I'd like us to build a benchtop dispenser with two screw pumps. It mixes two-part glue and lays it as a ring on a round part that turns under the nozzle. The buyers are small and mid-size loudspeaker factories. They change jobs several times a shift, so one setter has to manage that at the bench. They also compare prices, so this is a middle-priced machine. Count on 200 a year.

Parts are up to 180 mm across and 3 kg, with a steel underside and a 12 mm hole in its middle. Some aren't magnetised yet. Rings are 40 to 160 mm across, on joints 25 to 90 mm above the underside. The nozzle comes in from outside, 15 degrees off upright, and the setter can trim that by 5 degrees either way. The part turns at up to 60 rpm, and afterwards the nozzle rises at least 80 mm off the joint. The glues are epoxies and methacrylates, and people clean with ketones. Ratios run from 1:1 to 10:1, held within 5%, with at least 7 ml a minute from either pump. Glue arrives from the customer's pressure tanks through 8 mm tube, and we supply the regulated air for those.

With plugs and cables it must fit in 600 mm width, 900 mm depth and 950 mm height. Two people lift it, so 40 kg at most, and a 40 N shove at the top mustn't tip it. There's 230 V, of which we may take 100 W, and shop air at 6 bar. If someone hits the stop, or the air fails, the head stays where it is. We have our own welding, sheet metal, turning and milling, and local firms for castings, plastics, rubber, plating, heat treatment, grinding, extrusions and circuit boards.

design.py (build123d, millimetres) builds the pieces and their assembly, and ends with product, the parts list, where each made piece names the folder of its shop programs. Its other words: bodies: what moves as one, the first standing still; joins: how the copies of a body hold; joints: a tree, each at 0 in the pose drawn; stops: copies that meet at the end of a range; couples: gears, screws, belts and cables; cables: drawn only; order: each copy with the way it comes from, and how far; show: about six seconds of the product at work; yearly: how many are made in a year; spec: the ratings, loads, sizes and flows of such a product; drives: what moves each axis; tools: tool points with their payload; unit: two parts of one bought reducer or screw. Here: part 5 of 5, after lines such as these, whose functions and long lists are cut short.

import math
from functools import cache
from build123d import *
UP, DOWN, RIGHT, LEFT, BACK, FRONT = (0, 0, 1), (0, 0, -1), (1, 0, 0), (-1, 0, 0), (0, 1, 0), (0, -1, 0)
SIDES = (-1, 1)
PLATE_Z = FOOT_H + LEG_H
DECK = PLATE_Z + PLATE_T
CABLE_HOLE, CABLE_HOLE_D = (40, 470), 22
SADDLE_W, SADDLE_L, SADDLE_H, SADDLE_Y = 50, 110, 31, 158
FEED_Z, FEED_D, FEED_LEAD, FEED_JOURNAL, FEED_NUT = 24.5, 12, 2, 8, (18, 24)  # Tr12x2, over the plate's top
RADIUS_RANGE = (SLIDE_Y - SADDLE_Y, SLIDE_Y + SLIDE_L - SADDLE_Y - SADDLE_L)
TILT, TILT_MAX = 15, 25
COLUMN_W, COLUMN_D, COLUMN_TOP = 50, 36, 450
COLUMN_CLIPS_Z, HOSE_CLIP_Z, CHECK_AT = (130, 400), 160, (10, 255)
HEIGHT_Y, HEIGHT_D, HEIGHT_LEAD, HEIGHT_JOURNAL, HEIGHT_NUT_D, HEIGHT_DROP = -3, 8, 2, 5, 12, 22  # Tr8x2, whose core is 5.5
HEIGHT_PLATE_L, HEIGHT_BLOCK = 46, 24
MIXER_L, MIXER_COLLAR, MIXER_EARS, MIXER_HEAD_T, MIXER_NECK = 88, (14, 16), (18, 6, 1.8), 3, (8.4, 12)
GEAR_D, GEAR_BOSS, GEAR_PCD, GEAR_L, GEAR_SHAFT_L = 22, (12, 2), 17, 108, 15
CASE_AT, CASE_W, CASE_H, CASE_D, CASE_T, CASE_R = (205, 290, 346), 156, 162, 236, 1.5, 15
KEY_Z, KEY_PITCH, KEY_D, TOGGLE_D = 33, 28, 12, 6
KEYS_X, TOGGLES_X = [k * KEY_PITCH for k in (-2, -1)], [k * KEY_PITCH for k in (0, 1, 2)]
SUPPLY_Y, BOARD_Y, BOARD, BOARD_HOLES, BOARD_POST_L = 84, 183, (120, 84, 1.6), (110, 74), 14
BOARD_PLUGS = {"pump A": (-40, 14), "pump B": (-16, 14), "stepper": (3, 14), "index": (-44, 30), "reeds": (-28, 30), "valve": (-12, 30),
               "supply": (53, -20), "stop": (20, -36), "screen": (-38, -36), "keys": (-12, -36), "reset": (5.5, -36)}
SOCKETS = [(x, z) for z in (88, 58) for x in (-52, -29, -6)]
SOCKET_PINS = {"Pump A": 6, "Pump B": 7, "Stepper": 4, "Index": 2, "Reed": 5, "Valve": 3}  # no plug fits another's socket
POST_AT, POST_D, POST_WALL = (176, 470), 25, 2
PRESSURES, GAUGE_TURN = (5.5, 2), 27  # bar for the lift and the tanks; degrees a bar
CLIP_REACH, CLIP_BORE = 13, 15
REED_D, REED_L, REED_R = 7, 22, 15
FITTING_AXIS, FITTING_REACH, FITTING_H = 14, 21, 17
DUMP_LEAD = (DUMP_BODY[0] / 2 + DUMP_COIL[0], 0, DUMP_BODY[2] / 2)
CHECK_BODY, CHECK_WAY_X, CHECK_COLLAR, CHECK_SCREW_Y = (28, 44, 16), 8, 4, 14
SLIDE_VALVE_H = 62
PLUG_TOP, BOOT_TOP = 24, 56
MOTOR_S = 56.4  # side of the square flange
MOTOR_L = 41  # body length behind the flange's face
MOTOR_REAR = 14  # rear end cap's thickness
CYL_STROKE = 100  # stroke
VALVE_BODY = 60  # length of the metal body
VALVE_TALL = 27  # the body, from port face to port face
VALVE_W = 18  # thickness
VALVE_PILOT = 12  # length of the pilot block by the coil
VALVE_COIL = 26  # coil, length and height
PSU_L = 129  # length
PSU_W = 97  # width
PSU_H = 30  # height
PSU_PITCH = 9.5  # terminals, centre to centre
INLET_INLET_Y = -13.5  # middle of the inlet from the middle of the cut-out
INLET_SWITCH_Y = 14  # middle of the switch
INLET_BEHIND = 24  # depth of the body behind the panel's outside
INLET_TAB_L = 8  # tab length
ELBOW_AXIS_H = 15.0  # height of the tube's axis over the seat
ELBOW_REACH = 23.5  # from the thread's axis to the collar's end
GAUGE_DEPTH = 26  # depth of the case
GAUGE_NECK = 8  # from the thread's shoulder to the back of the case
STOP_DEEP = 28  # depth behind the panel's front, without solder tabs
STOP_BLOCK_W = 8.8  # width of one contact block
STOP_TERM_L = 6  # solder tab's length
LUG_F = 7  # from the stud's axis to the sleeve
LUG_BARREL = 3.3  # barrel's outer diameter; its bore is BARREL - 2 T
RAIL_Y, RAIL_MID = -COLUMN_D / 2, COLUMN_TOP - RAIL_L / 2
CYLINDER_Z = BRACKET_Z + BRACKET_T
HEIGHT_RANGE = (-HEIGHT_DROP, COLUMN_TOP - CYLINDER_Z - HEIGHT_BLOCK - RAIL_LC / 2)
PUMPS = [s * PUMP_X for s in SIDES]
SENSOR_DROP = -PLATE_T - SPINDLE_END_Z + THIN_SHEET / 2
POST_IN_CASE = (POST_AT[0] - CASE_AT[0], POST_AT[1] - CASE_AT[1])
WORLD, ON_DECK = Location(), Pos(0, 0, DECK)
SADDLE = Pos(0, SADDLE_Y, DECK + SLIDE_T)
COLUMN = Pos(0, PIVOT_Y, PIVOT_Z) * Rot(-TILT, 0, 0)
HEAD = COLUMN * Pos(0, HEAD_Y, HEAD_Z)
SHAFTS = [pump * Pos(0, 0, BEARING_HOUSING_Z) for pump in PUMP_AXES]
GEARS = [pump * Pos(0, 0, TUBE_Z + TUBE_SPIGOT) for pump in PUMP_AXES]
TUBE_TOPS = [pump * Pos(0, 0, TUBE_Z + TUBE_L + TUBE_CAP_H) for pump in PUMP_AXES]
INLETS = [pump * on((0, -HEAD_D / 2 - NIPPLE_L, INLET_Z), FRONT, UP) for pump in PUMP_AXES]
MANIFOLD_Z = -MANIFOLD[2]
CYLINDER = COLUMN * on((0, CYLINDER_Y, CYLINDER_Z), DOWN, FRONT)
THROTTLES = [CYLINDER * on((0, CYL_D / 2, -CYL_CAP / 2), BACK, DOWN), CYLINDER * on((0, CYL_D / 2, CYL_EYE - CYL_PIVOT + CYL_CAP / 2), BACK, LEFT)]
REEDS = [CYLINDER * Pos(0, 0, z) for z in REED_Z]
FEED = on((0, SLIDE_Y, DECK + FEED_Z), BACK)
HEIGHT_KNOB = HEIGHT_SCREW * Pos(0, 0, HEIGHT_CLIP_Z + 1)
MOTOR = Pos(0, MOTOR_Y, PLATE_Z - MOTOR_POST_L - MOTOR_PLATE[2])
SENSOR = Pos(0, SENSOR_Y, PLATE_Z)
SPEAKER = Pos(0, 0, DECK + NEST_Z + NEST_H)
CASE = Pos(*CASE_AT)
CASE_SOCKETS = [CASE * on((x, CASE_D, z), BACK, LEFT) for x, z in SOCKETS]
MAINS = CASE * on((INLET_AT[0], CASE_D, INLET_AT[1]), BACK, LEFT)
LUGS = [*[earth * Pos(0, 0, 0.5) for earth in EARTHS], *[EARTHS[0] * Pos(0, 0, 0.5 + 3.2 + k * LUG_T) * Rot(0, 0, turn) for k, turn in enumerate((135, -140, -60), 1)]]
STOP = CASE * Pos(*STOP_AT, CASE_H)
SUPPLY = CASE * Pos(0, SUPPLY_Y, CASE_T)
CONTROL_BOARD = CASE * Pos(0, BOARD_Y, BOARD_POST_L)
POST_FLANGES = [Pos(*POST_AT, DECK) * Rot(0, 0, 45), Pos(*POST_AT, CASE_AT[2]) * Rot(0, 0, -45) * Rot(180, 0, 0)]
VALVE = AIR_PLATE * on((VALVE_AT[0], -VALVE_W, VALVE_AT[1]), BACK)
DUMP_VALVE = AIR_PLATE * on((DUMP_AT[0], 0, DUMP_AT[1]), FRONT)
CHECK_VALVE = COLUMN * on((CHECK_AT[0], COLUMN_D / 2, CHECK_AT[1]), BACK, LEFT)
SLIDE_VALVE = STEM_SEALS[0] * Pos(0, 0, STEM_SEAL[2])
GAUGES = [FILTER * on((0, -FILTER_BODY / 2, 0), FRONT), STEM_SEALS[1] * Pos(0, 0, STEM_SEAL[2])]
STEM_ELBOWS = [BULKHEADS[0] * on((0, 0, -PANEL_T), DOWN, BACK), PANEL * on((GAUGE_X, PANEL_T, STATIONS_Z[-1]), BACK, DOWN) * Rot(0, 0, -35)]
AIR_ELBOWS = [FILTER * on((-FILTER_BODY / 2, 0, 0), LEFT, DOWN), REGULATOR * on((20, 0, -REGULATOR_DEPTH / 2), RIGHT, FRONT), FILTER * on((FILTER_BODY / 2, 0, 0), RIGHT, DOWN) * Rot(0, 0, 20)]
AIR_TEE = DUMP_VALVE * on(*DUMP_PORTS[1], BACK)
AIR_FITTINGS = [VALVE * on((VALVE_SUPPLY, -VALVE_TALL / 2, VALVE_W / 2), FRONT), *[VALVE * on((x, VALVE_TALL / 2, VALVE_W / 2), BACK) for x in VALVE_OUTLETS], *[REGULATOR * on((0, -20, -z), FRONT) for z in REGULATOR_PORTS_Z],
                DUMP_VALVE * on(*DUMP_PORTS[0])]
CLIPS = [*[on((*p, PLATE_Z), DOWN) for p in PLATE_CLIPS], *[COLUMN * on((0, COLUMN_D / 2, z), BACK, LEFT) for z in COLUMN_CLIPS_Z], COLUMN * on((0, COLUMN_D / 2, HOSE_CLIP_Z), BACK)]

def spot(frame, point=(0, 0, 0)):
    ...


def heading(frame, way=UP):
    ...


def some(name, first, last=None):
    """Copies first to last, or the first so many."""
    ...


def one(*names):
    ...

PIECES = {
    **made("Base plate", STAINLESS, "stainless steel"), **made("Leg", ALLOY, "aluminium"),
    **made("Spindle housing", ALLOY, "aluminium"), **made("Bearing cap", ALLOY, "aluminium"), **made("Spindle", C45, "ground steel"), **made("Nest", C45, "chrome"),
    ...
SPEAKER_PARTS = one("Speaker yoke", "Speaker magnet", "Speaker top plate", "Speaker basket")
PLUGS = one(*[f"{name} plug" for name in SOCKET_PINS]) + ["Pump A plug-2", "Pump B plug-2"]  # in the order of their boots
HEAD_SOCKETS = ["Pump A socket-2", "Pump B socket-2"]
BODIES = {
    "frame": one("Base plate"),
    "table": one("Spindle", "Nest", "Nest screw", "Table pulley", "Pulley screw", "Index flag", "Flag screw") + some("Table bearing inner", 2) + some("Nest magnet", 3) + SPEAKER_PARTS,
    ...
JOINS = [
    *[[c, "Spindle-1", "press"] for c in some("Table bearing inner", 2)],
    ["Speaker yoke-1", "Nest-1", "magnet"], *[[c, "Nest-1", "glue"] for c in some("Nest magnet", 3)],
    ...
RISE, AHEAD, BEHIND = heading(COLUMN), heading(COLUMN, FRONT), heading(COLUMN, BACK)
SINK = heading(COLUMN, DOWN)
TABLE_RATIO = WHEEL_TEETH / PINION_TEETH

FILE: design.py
JOINTS = [
    {"name": "turntable", "type": "hinge", "on": "frame", "moves": "table", "at": [0, 0, DECK], "axis": UP},
    {"name": "stepper", "type": "hinge", "on": "frame", "moves": "stepper rotor", "at": spot(MOTOR), "axis": UP},
    {"name": "radius knob", "type": "hinge", "on": "frame", "moves": "feed screw", "at": spot(FEED), "axis": FRONT, "range": [360 * v / FEED_LEAD for v in RADIUS_RANGE]},
    {"name": "radius", "type": "slide", "on": "frame", "moves": "saddle", "at": spot(SADDLE, (0, SADDLE_L / 2, 3)), "axis": BACK, "range": RADIUS_RANGE, "holds_by": ["Gib-1", "Slide base-1"]},
    {"name": "tilt", "type": "hinge", "on": "saddle", "moves": "column", "at": spot(COLUMN), "axis": LEFT, "range": [-TILT, TILT_MAX - TILT], "holds_by": ["Lever washer-1", "Cheek-2"]},
    {"name": "height knob", "type": "hinge", "on": "column", "moves": "height screw", "at": spot(HEIGHT_KNOB), "axis": SINK, "range": [360 * v / HEIGHT_LEAD for v in HEIGHT_RANGE], "holds_by": ["Height screw-1", "Height nut-1"]},
    {"name": "height", "type": "slide", "on": "column", "moves": "height slide", "at": spot(COLUMN, (0, RAIL_Y, CYLINDER_Z + HEIGHT_BLOCK)), "axis": RISE, "range": HEIGHT_RANGE, "holds_by": ["Slot nut-1", "Column-1"]},
    {"name": "lift", "type": "slide", "on": "height slide", "moves": "head", "at": spot(CYLINDER), "axis": SINK, "range": [0, CYL_STROKE]},
    *[{"name": name, "type": "hinge", "on": "head", "moves": name, "at": spot(shaft), "axis": RISE} for name, shaft in zip(("pump A", "pump B"), SHAFTS)],  # the right-hand rotors feed downward
    *[{"name": name, "type": "hinge", "on": "frame", "moves": name + " hand", "at": spot(gauge, (0, 0, GAUGE_NECK + GAUGE_DEPTH)), "axis": BACK, "range": [-GAUGE_TURN * bar, GAUGE_TURN * (10 - bar)], "holds_by": "load"}
      for name, gauge, bar in zip(("air gauge", "tank gauge"), GAUGES, PRESSURES)],
]


def put(names, way=UP, travel=40, **more):
    return {"put": [names] if isinstance(names, str) else names, "from": list(way), "travel": travel, **more}


def group(name, first, *steps):
    return {"group": name, "steps": [{"put": [first] if isinstance(first, str) else first}, *steps]}


def pump_steps(k):
    """The shaft train in its bearing housing, the drive in its coupling housing, and the socket in its cap."""
    lower, upper = 2 * k - 1, 2 * k
    return [
        group(f"train {k}", f"Drive shaft-{k}",
              put([f"Pump bearing inner-{lower}", f"Pump bearing outer-{lower}"], SINK), put([f"Pump bearing inner-{upper}", f"Pump bearing outer-{upper}"], RISE)),
        group(f"seal {k}", f"Seal carrier-{k}", put(f"Shaft seal-{k}", SINK), put(f"O-ring-{k}", SINK)),
        group(f"cartridge {k}", f"Bearing housing-{k}", put(f"@train {k}", SINK, 50), put(f"@seal {k}", SINK), put(f"Rotor-{k}", SINK), put(f"Rotor pin-{k}", AHEAD),
              put(f"Coupling hub-{lower}", RISE), put(f"Hub screw-{lower}", BEHIND), put(f"Coupling star-{k}", RISE)),
        group(f"drive {k}", f"Coupling housing-{k}", put([f"Pump motor-{k}", f"Pump motor shaft-{k}"], RISE), put(some("Pump motor screw", 4 * k - 3, 4 * k), SINK),
              put(f"Coupling hub-{upper}", SINK), put(f"Hub screw-{upper}", BEHIND)),
        group(f"cap {k}", f"Tube cap-{k}", put(HEAD_SOCKETS[k - 1], RISE)),
    ]


def gauge_parts(k, name):
    return [f"Gauge stem-{k}", f"Gauge case-{k}", f"{name} dial-1", f"{name} pointer-1"]


def lug(k, way):
    return put([f"Earth terminal-{k}", f"Earth sleeve-{k}"], way, 20)


def plugs(first, last, way):
    return [put(PLUGS[first - 1:last], way, 20), put(some("Plug boot", first, last), way, 20)]


INTO_THE_CASE = [[0, 0, 20], [0, -35, 20], [0, -35, 170]]  # past what stands in the rear wall
ORDER = [
    {"put": ["Base plate-1"]}, put(some("Leg stud", 4), DOWN), put(some("Leg", 4), DOWN), put(some("Foot", 4), DOWN), put(some("Foot screw", 4), DOWN), put("Grommet-1"),
    put(some("Cable clip", 2), DOWN), put(some("Clip screw", 2), DOWN),
    group("spindle", "Spindle-1", put(["Table bearing inner-1", "Table bearing outer-1"], DOWN, 50), put(["Table bearing inner-2", "Table bearing outer-2"], UP, 50)),
    group("spindle unit", "Spindle housing-1", put("@spindle", UP, 70), put("Bearing cap-1"), put(some("Bearing cap screw", 4))),
    put("@spindle unit", UP, 60), put(some("Housing screw", 4)), put("Nest-1"), put("Nest screw-1", RIGHT), put(some("Nest magnet", 3)),
    put("Table pulley-1", DOWN), put("Pulley screw-1", RIGHT), put(some("Motor post", 4), DOWN),
    group("stepper", "Motor plate-1", put(one("Stepper caps", "Stepper stator", "Stepper shaft"), DOWN), put(some("Stepper screw", 4), DOWN, 50), put("Motor pulley-1"), put("Pinion screw-1", BACK)),
    put("@stepper", DOWN), put(some("Motor plate screw", 4), DOWN), put("Belt-1", in_place="wound"),  # the endless belt is slipped over the flanges with the motor slid in
    put("Sensor bracket-1", DOWN), put(some("Sensor screw", 2), DOWN),
    group("sensor", "Index sensor-1", put("Sensor nut-2", FRONT)), put("@sensor", FRONT), put("Sensor nut-1", BACK, path=[[0, 13.5, 0], [0, 13.5, -30]]), put("Index flag-1", DOWN), put("Flag screw-1", DOWN),
    put(some("Guard post", 4), DOWN), put("Belt guard-1", DOWN, 75), put(some("Guard screw", 4), DOWN),
    group("slide base", "Slide base-1", put("End dowel-1", FRONT), put("End dowel-2", BACK)), put("@slide base"), put(some("Slide screw", 6)),
    group("feed", ["Feed screw-1", "Feed nut-1"]),
    group("saddle", "Saddle-1", put(some("Cheek dowel", 2), LEFT), put(some("Cheek dowel", 3, 4), RIGHT), put("@feed", BACK, 150)), put("@saddle", BACK, 220), put("Gib-1", BACK, 200), put(some("Gib screw", 3), LEFT),
    group("front block", "End block-1", put("Feed bush-1", BACK)), put("@front block", FRONT, 14), group("rear block", "End block-2", put("Feed bush-2", FRONT)), put("@rear block", BACK),
    put(some("End block screw", 4)), put("Feed washer-1", BACK), put("Radius knob-1", BACK), put("Knob screw-1", RIGHT),
    put("Cheek-1", LEFT), put("Cheek-2", RIGHT),
    group("column", "Column-1", put(some("Rail", 2), AHEAD), put(some("Rail screw", 20), AHEAD), put("Rail stop-1", AHEAD), put(some("Rail stop screw", 2), AHEAD),
          put(some("Rail block", 2), RISE, 260), put(some("Rail block", 3, 4), RISE, 210), put(some("Cable clip", 3, 5), BEHIND), put(some("Clip screw", 3, 5), BEHIND),
          put("Check valve-1", BEHIND), put(some("Check valve screw", 2), BEHIND)),
    put("@column", RISE, 90), put("Pivot pin-1", RIGHT, 90), put(some("Cheek screw", 2), LEFT), put(some("Cheek screw", 3, 4), RIGHT), put(one("Slide lock", "Slide lock handle"), LEFT),
    put("Pivot clip-1", UP), put("Lever washer-1", RIGHT), put(one("Lever stud", "Lever handle"), RIGHT),
    put("Carriage-1", AHEAD), put(some("Block screw", 16), AHEAD),
    group("height screw", ["Height screw-1", "Height nut-1"], put("Height washer-1", SINK), put("Height stop nut-1", SINK)),
    group("height slide", "Cylinder bracket-1", put("@height screw", SINK, 190), put("Height plate-1", RISE), put(some("Bracket screw", 2), SINK),
          put(some("Rail block", 5, 6), RISE), put(some("Block screw", 17, 24), AHEAD), put("Wing washer-1", RIGHT), put("Wing screw-1", RIGHT), put("Slot nut-1", LEFT, 6)),
    put("@height slide", RISE, 190),
    group("cap", "Column cap-1", put("Height bush-1", RISE)), put("@cap", RISE), put(some("Column cap screw", 2), RISE), put("Height washer-2", RISE), put("Height clip-1", LEFT), put("Height knob-1", RISE), put("Knob screw-2", RIGHT),
    put(one("Cylinder", "Cylinder rod"), RISE, 60), put("Cylinder nut-1", SINK), put(some("Reed switch", 2), LEFT), put(some("Reed band", 2), in_place="opened"), put(some("Flow control", 2), LEFT),
    put("Rod nut-1", SINK), put("Floating joint-1", SINK),
    group("arm", "Head arm-1", put(some("Head dowel", 2), AHEAD)), put("@arm", SINK, 20), put(some("Arm screw", 4), AHEAD),
    *pump_steps(1), *pump_steps(2),
    group("stators", "Stator block-1", put(some("Stator dowel", 2) + some("Stack dowel", 2), RISE), put(some("Stator", 2), RISE)),
    group("manifold", "Manifold-1", put("Manifold plug-1", LEFT), put("Manifold plug-2", RIGHT), put(some("Manifold O-ring", 2), RISE)),
    group("head", "Pump block-1", put("@cartridge 1", RISE, 100), put("@cartridge 2", RISE, 100), put("@drive 1", RISE), put("@drive 2", RISE), put(some("Upper tie screw", 8), RISE, 60),
          put(some("Motor tube", 2), RISE, 130), put("@cap 1", RISE), put("@cap 2", RISE), put(some("Tube screw", 4), BEHIND),
          put("@stators", SINK, 30),  # the wetted stators are wound on while the rotors are turned
          put(some("Lower tie screw", 4), SINK, 50), put("@manifold", SINK), put(some("Manifold screw", 4), SINK),
          put("Lock plate-1", SINK), put(some("Lock plate screw", 2), SINK), put(some("Port seal", 2), AHEAD), put(some("Port plug", 2), AHEAD), put(some("Bleed washer", 2), AHEAD), put(some("Bleed screw", 2), AHEAD),
          put(some("Vent washer", 2), BEHIND), put(some("Vent screw", 2), BEHIND), put(some("Inlet nipple", 2), AHEAD), *[put([f"Inlet {name}-{k}" for name in ("stud", "elbow", "collar")], AHEAD) for k in (1, 2)]),
    put("@head", AHEAD), put(some("Head screw", 2), AHEAD), *plugs(7, 8, RISE),
    put("Mixer tube-1", SINK, 12), put("Mixer collar-1", SINK, 90, turn={"at": spot(HEAD), "axis": RISE, "angle": -90}),
    group("filter", one("Filter regulator", "Filter ring", "Filter bowl", "Filter element"), put(gauge_parts(1, "Air"), FRONT), put("Air elbow-1", LEFT), put("Air elbow-3", RIGHT)),
    group("dump valve", one("Dump valve", "Dump valve coil"), put("Air fitting-6"), put("Air tee-1", FRONT), put("Silencer-3", DOWN)),
    group("valve", one("Air valve", "Air valve ends", "Air valve coil"), put("Air fitting-1"), put(some("Silencer", 2)), put(some("Air fitting", 2, 3), DOWN)),
    put("Air plate-1"), put(some("Panel screw", 3, 4)), put("@valve", FRONT), put(some("Valve screw", 2), FRONT), put("@filter", FRONT), put(some("Filter screw", 2), BACK),
    put("@dump valve", FRONT), put(some("Dump valve screw", 2), FRONT), put("Stem elbow-1", DOWN), put("Bulkhead nut-1"), put("Stem seal-1"), put(one("Slide valve", "Slide valve sleeve")),
    group("regulator", "Tank regulator-1", put(some("Air fitting", 4, 5), DOWN), put("Air elbow-2", RIGHT)),
    put("Regulator panel-1"), put(some("Panel screw", 2)), put("@regulator", BACK), put("Regulator nut-1", FRONT), put("Stem elbow-2", BACK), put("Bulkhead nut-2", FRONT), put("Stem seal-2", FRONT), put(gauge_parts(2, "Tank"), FRONT),
    put("Post flange-1"), put(some("Post screw", 4)), put("Post-1"), put("Post clamp screw-1", heading(POST_FLANGES[0], RIGHT)),
    put("Earth washer-3", DOWN), lug(3, DOWN), put("Earth screw-1", DOWN),
    group("hood", "Hood-1", put("Hood stud-1"), put(one("Stop button", "Stop button head")), put("Stop button nut-1", DOWN), put("Stop button contacts-1", DOWN),
          put("Earth washer-2", DOWN), lug(2, DOWN), put("Earth nut-3", DOWN)),
    group("controller", "Chassis-1", put(some("Hood nut", 5), RIGHT, 10), put(some("Hood nut", 6, 10), LEFT, 10), put(some("Mains nut", 2), FRONT), put(some("Screen nut", 4), BACK), put(some("Board standoff", 4), DOWN), put("Earth stud-1", BACK),
          put("Floor grommet-1", DOWN), put("Floor plate-1", path=INTO_THE_CASE), put(some("Floor screw", 4), DOWN), put("Post flange-2", DOWN), put(some("Case screw", 4), DOWN),
          put(one("Mains inlet", "Mains rocker"), BACK), put(some("Mains screw", 2), BACK), put("Earth washer-1", FRONT), lug(1, FRONT), put("Earth nut-1", FRONT), *[lug(k, FRONT) for k in (4, 5, 6)], put("Earth nut-2", FRONT),
          put(one(*[f"{name} socket" for name in SOCKET_PINS]), BACK), put(some("Socket nut", 6), FRONT),
          put(one("Screen", "Screen glass"), FRONT), put(some("Screen screw", 4), FRONT), put(some("Push button", 2), FRONT), put(some("Button nut", 2), BACK), put(some("Toggle switch", 3), BACK, path=[[0, 45, 0], [0, 45, 150]]),
          put(some("Toggle nut", 3), FRONT), put(one("Power supply", "Terminal cover"), UP, 170), put(some("Supply washer", 4), DOWN), put(some("Supply screw", 4), DOWN),
          put("Control board-1", path=INTO_THE_CASE), put(some("Board screw", 4), UP, 150), put("@hood", UP, 170), put(some("Hood screw", 5), LEFT), put(some("Hood screw", 6, 10), RIGHT)),
    put("@controller"), put("Post clamp screw-2", heading(POST_FLANGES[1], RIGHT)), *plugs(1, 6, BACK),
    put(SPEAKER_PARTS, UP, 15),
]


def at(frame, point, way, body="frame"):
    return [body, spot(frame, point), heading(frame, Vector(way).normalized())]


def cable(d, *through, finish="black rubber"):
    return {"d": d, "finish": finish, "through": list(through)}


def mouth(frame, leaving=True, body="frame", side=1):
    """Where a tube sits in an elbow, tee or flow control."""
    return at(frame, (side * (FITTING_REACH - 10), 0, FITTING_AXIS), (side if leaving else -side, 0, 0), body)


def top_of(frame, leaving=True):
    """Where a tube sits in a straight fitting."""
    return at(frame, (0, 0, FITTING_H - 10), UP if leaving else DOWN)


def check_port(s, leaving=True):
    """Where a tube sits in the check valve: it enters below and leaves above."""
    return at(CHECK_VALVE, (s * CHECK_WAY_X, (CHECK_BODY[1] / 2 - 6) * (1 if leaving else -1), CHECK_BODY[2] / 2), BACK, "column")


def up_to_the_check_valve(outlet, s):
    """Past the air plate's edge, in a loose bow for tilt and radius, and through the clip."""
    return [top_of(outlet), at(outlet, (0, 0, FITTING_H), UP), at(outlet, (24 + 3 * s, 0, FITTING_H + 24 + 3.5 * s), RIGHT), at(WORLD, (-58, 390, 152 - 4 * s), (0, -1, -0.4)), at(WORLD, (-76, 318, 132 - 4 * s), FRONT),
            at(COLUMN, (-14, 50 - 4 * s, 62 - 2 * s), (0.8, -0.4, 0.8), "column"), at(CLIPS[4], (CLIP_REACH - 2.3 * s, 0, CLIP_BORE / 2 + 1 - 2.3 * s), FRONT, "column"), check_port(s, False)]


def down_the_column(x, y):
    return [at(COLUMN, (x - CLIP_REACH, COLUMN_D / 2 + CLIP_BORE / 2 + 1 + y, z), DOWN, "column") for z in COLUMN_CLIPS_Z[::-1]]


def under_the_plate(x):
    """Through both clips and up through the grommet."""
    return [*[at(clip, (CLIP_REACH + x, 0, CLIP_BORE / 2 + 1), FRONT) for clip in CLIPS[:2]], at(WORLD, (CABLE_HOLE[0] + x, CABLE_HOLE[1], PLATE_Z), UP)]


def to_socket(k, y, z, shift=0):
    """Across the deck in the lane at y and z, up behind the post and into plug k."""
    x = CASE_AT[0] + SOCKETS[k][0] + 8 * (k // 3) + shift
    return [at(WORLD, (105, y, z), (1, 0.6, 0)), at(WORLD, (x, 570 + 14 * (k < 3), 200 + z / 2), (0, 0.4, 1)), at(WORLD, (x, 625 - 14 * (k // 3), CASE_AT[2]), UP),
            at(CASE_SOCKETS[k], (-shift, 0, BOOT_TOP), DOWN), at(CASE_SOCKETS[k], (-shift, 0, PLUG_TOP), DOWN)]


def to_board(name, x=0):
    return at(CONTROL_BOARD, (BOARD_PLUGS[name][0] + x, BOARD_PLUGS[name][1], BOARD[2]), DOWN)


def supply_terminal(k):
    """L, N, earth, minus, minus, plus, plus; the wire comes down beside the hood."""
    y = 3 - PSU_W / 2 + (k + 0.5) * PSU_PITCH
    return [at(SUPPLY, (PSU_L / 2 + 8, y, PSU_H + 6), DOWN), at(SUPPLY, (PSU_L / 2 + 1, y, PSU_H - 11.7), LEFT), at(SUPPLY, (PSU_L / 2 - 6, y, PSU_H - 11.7), LEFT)]


def in_lug(k, leaving=True):
    return at(LUGS[k], (LUG_F + 3, 0, LUG_BARREL / 2), RIGHT if leaving else LEFT)


def inlet_tab(x, y, way=DOWN):
    return at(MAINS, (x, y, -INLET_BEHIND - INLET_TAB_L), way)


BROWN, WIRE_BLUE, GREEN, RED, CLEAR_TUBE = "#7a4a21 plastic", "blue plastic", "#7fb81e plastic", "red plastic", "#dcdcd6 plastic"
CABLES = [
    # Pump motors with their encoders, stepper, index sensor, reed switches, lift valve, dump valve
    *[cable(7, at(top, (0, 0, PLUG_TOP), UP, "head"), at(top, (0, 0, BOOT_TOP), UP, "head"), at(COLUMN, (x / 2, -128, 592), (-0.25, 1, 0), "head"),
            at(COLUMN, (x / 4 - 32, -15, 540), (0, 1, -0.8), "column"), *down_the_column(x / 4, 0), *to_socket(k, 468, 148 - 9 * k))
      for k, (top, x) in enumerate(zip(TUBE_TOPS, PUMPS))],
    *[cable(4, at(gear, (0, 0, GEAR_L), UP, "head"), at(top, (0, 0, -11), UP, "head")) for gear, top in zip(GEARS, TUBE_TOPS)],
    cable(5, at(MOTOR, (0, MOTOR_S / 2 - 2, MOTOR_REAR * 0.6 - MOTOR_L), BACK), *under_the_plate(-3), *to_socket(2, 484, 111)),
    cable(3, at(SENSOR, (0, -21, -SENSOR_DROP), FRONT), at(WORLD, (24, -84, 64), (1, 0.1, 0.5)), at(WORLD, (58, -45, 72), BACK), at(WORLD, (58, 135, 72), BACK), *under_the_plate(3), *to_socket(3, 480, 104)),
    *[cable(2.5, at(reed, (0, REED_R, s * REED_L / 2), (0, 0, s), "height slide"), at(COLUMN, (-40, -30, 430 + 4 * s), (0, 1, 0.6), "height slide"), at(COLUMN, (-34, 26 + 5 * s, 475), (0.5, 0.6, -0.2), "column"),
            *down_the_column(0, 5.6 * s), *to_socket(4, 468 + 2 * s, 131, 1.4 * s)) for reed, s in zip(REEDS, SIDES)],
    cable(3.5, at(VALVE, (VALVE_BODY / 2 + VALVE_PILOT + VALVE_COIL - 5, VALVE_TALL / 2 + 14, VALVE_W / 2), RIGHT), at(WORLD, (30, 447, 134), (1, 0.2, -0.4)), *to_socket(5, 468, 124, 1.8)),
    cable(3.5, at(DUMP_VALVE, DUMP_LEAD, RIGHT), at(WORLD, (20, 452, 128), (1, 0.2, 0)), *to_socket(5, 473, 124, -1.8)),
    # Inside the controller
    *[cable(4 - k // 3, at(socket, (0, 0, -11), DOWN), to_board(name)) for k, (socket, name) in enumerate(zip(CASE_SOCKETS, BOARD_PLUGS))],
    cable(4, at(CASE, (-38, 18, 75), BACK), to_board("screen")),
    *[cable(2.5, at(CASE, (x, 23 if x in KEYS_X else 15.4, KEY_Z), BACK), at(CASE, (x * 0.9, 48, 42), (0, 1, 0.1)), to_board("reset") if x == KEYS_X[1] else to_board("keys", x / 7)) for x in KEYS_X + TOGGLES_X],
    *[cable(1.6, at(STOP, (a * STOP_BLOCK_W / 2, b * 6.7, -STOP_DEEP - STOP_TERM_L), DOWN), to_board("stop", 2.5 * a + 1.25 * b)) for a in SIDES for b in SIDES],
    *[cable(2, inlet_tab(7 * s, INLET_INLET_Y - 2), inlet_tab(4 * s, INLET_SWITCH_Y - 3.5, UP), finish=colour) for s, colour in zip(SIDES, (BROWN, WIRE_BLUE))],
    *[cable(2, inlet_tab(4 * s, INLET_SWITCH_Y + 3.5), *supply_terminal(k), finish=colour) for k, (s, colour) in enumerate(zip(SIDES, (BROWN, WIRE_BLUE)))],
    # Earth: from the inlet to the lowest terminal on the stud, and from there to the hood, the supply and, down the post, the base plate
    cable(2, inlet_tab(0, INLET_INLET_Y + 2), at(CASE, (46, 194, 80), (1, 0.2, -1)), at(CASE, (63, 218, 58), BACK), in_lug(0, False), finish=GREEN),
    cable(2, in_lug(3), at(CASE, (10, 212, 80), (0, -1, 0.6)), at(CASE, (24, 160, 125), (0.2, -0.3, 1)), in_lug(1, False), finish=GREEN),
    cable(2, in_lug(4), at(CASE, (10, 208, 42), FRONT), at(CASE, (55, 120, 70), (0.4, -1, 0)), *supply_terminal(2), finish=GREEN),
    cable(2, in_lug(5), at(CASE, (52, 229, 32), (1, 0, -0.3)), at(CASE, (67, 210, 22), (0, -1, -0.6)), at(CASE, (55, 188, 10), LEFT), at(CASE, (POST_IN_CASE[0] + 10, POST_IN_CASE[1], 10), LEFT), at(CASE, (*POST_IN_CASE, 0), DOWN),
          at(WORLD, (*POST_AT, PLATE_Z), DOWN), at(WORLD, (POST_AT[0], POST_AT[1] - 14, PLATE_Z - 11), FRONT), in_lug(2, False), finish=GREEN),
    *[cable(2, at(CONTROL_BOARD, (BOARD_PLUGS["supply"][0], BOARD_PLUGS["supply"][1] + y, BOARD[2]), UP), *supply_terminal(k), finish=colour) for k, y, colour in ((4, 2, "black plastic"), (6, -2, RED))],
    # The glue tanks and their hoses to the two inlet elbows are the user's, and are left off.
    # Air: shop air to the hand slide valve, which shuts off and vents the whole machine; then filter, dump valve, and on to the lift valve and the tanks' regulator
    cable(6, at(SLIDE_VALVE, (0, 0, SLIDE_VALVE_H - 10), UP), at(WORLD, (-166, 470, 450), (0.3, 0.15, 1)), at(WORLD, (-112, 520, 520), (0.6, 0.8, 0)), at(WORLD, (-72, 590, 400), DOWN),
          at(WORLD, (-72, 595, 70), DOWN), at(WORLD, (-72, 660, 3), BACK), finish=CLEAR_TUBE),
    cable(6, mouth(STEM_ELBOWS[0]), at(WORLD, (-182, 512, 245), DOWN), at(WORLD, (-200, 490, 150), (-0.3, -0.6, -1)), at(WORLD, (-215, 445, 128), (-0.1, -1, 0.1)), mouth(AIR_ELBOWS[0], False), finish=CLEAR_TUBE),
    cable(6, mouth(AIR_ELBOWS[2]), top_of(AIR_FITTINGS[5], False)),
    cable(6, mouth(AIR_TEE), at(WORLD, (-122, 385, 252), UP), at(WORLD, (-120, 408, 275), (0.1, 1, 0)), at(AIR_FITTINGS[0], (0, 0, FITTING_H), DOWN), top_of(AIR_FITTINGS[0], False)),
    cable(6, mouth(AIR_TEE, side=-1), at(AIR_TEE, (-FITTING_REACH, 0, FITTING_AXIS), LEFT), at(WORLD, (-93, 409, 94), (1, 0.4, 0)), at(WORLD, (-20, 438, 102), (1, 0.1, 0.1)), at(WORLD, (125, 444, 120), RIGHT), at(WORLD, (160, 432, 175), UP), top_of(AIR_FITTINGS[3], False)),
    cable(6, top_of(AIR_FITTINGS[4]), at(WORLD, (140, 452, 216), (1, 0.6, -0.7)), at(WORLD, (153, 485, 175), (0, 0.7, -1)), at(WORLD, (125, 535, 80), (-0.4, 0.5, -1)), at(WORLD, (70, 640, 3), BACK)),
    cable(6, mouth(AIR_ELBOWS[1]), at(WORLD, (160, 436, 232), DOWN), at(WORLD, (182, 434, 210), RIGHT), at(WORLD, (204, 432, 232), UP), mouth(STEM_ELBOWS[1], False)),
    # From the lift valve to the check valve on the column, and from there to both ends of the cylinder in loops that give the height slide its travel
    *[cable(6, *up_to_the_check_valve(AIR_FITTINGS[k], s)) for k, s in ((1, 1), (2, -1))],
    cable(6, check_port(1), at(COLUMN, (-20, 78, 370), (-0.3, 0.5, 1), "column"), at(COLUMN, (-46, 78, 480), (-0.1, -0.7, 1), "height slide"),
          at(COLUMN, (-44, 15, 496), (0.2, -1, -0.3), "height slide"), mouth(THROTTLES[1], False, "height slide")),
    cable(6, check_port(-1), at(COLUMN, (0, 52, 350), (-0.5, 0.2, 1), "column"), at(COLUMN, (-42, 36, 412), (-0.4, -1, 0.5), "height slide"),
          at(COLUMN, (-44, -30, 412), (0.25, -1, -0.45), "height slide"), mouth(THROTTLES[0], False, "height slide")),
]

product = {
    "name": "Benchtop AB screw dispensing machine",
    "yearly": 200,
    "pieces": PIECES,
    "bodies": BODIES,
    "joins": JOINS,
    "joints": JOINTS,
    # The lift ends on the cylinder's own caps; the height knob sets the gap over the work at the lower end.
    "stops": [{"joint": "radius", "at": RADIUS_RANGE[0], "between": ["Saddle-1", "End block-1"]}, {"joint": "radius", "at": RADIUS_RANGE[1], "between": ["Saddle-1", "End block-2"]},
              {"joint": "tilt", "at": -TILT, "between": ["Lever stud-1", "Cheek-2"]}, {"joint": "tilt", "at": TILT_MAX - TILT, "between": ["Lever stud-1", "Cheek-2"]},
              {"joint": "height", "at": HEIGHT_RANGE[0], "between": ["Height nut-1", "Height washer-1"]}, {"joint": "height", "at": HEIGHT_RANGE[1], "between": ["Rail block-5", "Column cap-1"]}],
    "couples": [{"follows": "stepper", "drive": "turntable", "between": ["Motor pulley-1", "Table pulley-1"], "belt": "Belt-1"},
                {"follows": "radius", "drive": "radius knob", "ratio": FEED_LEAD / 360, "between": ["Feed nut-1", "Feed screw-1"], "unit": True},
                {"follows": "height", "drive": "height knob", "ratio": HEIGHT_LEAD / 360, "between": ["Height nut-1", "Height screw-1"], "unit": True}],
    "drives": [{"joint": "turntable", "by": ["Stepper stator-1", "Stepper shaft-1"], "rated": round(0.55 / 2 * TABLE_RATIO, 1), "peak": round(0.55 * TABLE_RATIO), "speed": 360},
               {"joint": "lift", "by": ["Cylinder-1", "Cylinder rod-1"], "rated": 100, "peak": 145, "speed": 150},
               *[{"joint": name, "by": [f"Pump motor-{k}", f"Pump motor shaft-{k}"], "rated": 0.5, "peak": 0.7, "speed": 720} for k, name in ((1, "pump A"), (2, "pump B"))]],
    "tools": [{"on": "Mixer tube-1", "at": spot(HEAD, (0, 0, MANIFOLD_Z - MIXER_L)), "payload_kg": 2}, {"on": "Nest-1", "at": spot(SPEAKER), "payload_kg": 3}],
    # Rails: mains 230 V, 1 A, from the switched inlet with its T3.15 A fuse to the supply; earth to a stud or screw of its own, on bare metal, on the chassis, the hood and the base plate.
    #   24 V, 4.5 A, from the supply to the board (4 A fuse): screen 0.13 A, index sensor, the first relay's coil, and the 5 V converter.
    #   Drive rail 24 V, 2.7 A at most, through two relays in series, each with its coil on one of the stop button's NC contacts. The second holds itself on the rail,
    #   so that after a stop only the reset button brings the rail back; it charges the rail through 15 ohms before that relay closes. Three inputs watch the stop and both contacts.
    #   5 V, 0.5 A, from the R-78E converter: processor, encoders and the inputs' pull-ups.
    # Pump motors A and B: a DRV8871 each, limited to 0.7 A, the coupling's 0.7 N m; 6 cores with the encoder, sockets of 6 and 7 pins (3 A a pin).
    # Stepper: DRV8825 module, 1.5 A a phase, ramped to 60 rpm in 0.7 s; 4 cores, socket of 4 pins.   Index sensor: input; 2 cores, socket of 2 pins.
    # Reed switches: two inputs; 2 x 2 cores, socket of 5 pins.   Lift valve, 0.13 A: MOSFET and diode on the drive rail. Dump valve, 0.13 A: straight on the drive rail; 2 x 2 cores, socket of 3 pins.
    # A stop thus vents the lift's supply and the tanks; the check valve shuts both ends of the cylinder and the head stays where it is, as it does when shop air fails.
    # Screen: serial port, 4 cores.   Start button, and the lever switches for pump A, pump B and the table: seven inputs.   Reset button, 1.6 A for some milliseconds: 2 cores.
    "cables": CABLES,
    "order": ORDER,
    "show": [{"move": {"lift": CYL_STROKE}, "seconds": 1}, {"move": {"turntable": 380, "pump A": 1440, "pump B": 1440}, "seconds": 2.5, "steady": True}, {"move": {"pump A": 1350, "pump B": 1350}, "seconds": 0.3},
             {"move": {"lift": 0}, "seconds": 1}, {"move": {"radius knob": 360 * 25 / FEED_LEAD, "height knob": 360 * 15 / HEIGHT_LEAD, "tilt": -8}, "seconds": 1.2}],
    "spec": {"grams": 33000,
             "volts": 230, "watts": 100,
             "flows": [{"of": "glue", "bar": 6, "in": spot(inlet, (ELBOW_REACH - 1, 0, ELBOW_AXIS_H)), "out": spot(HEAD, (0, 0, MANIFOLD_Z - MIXER_L + 2)), "bore": 1} for inlet in INLETS]},
}
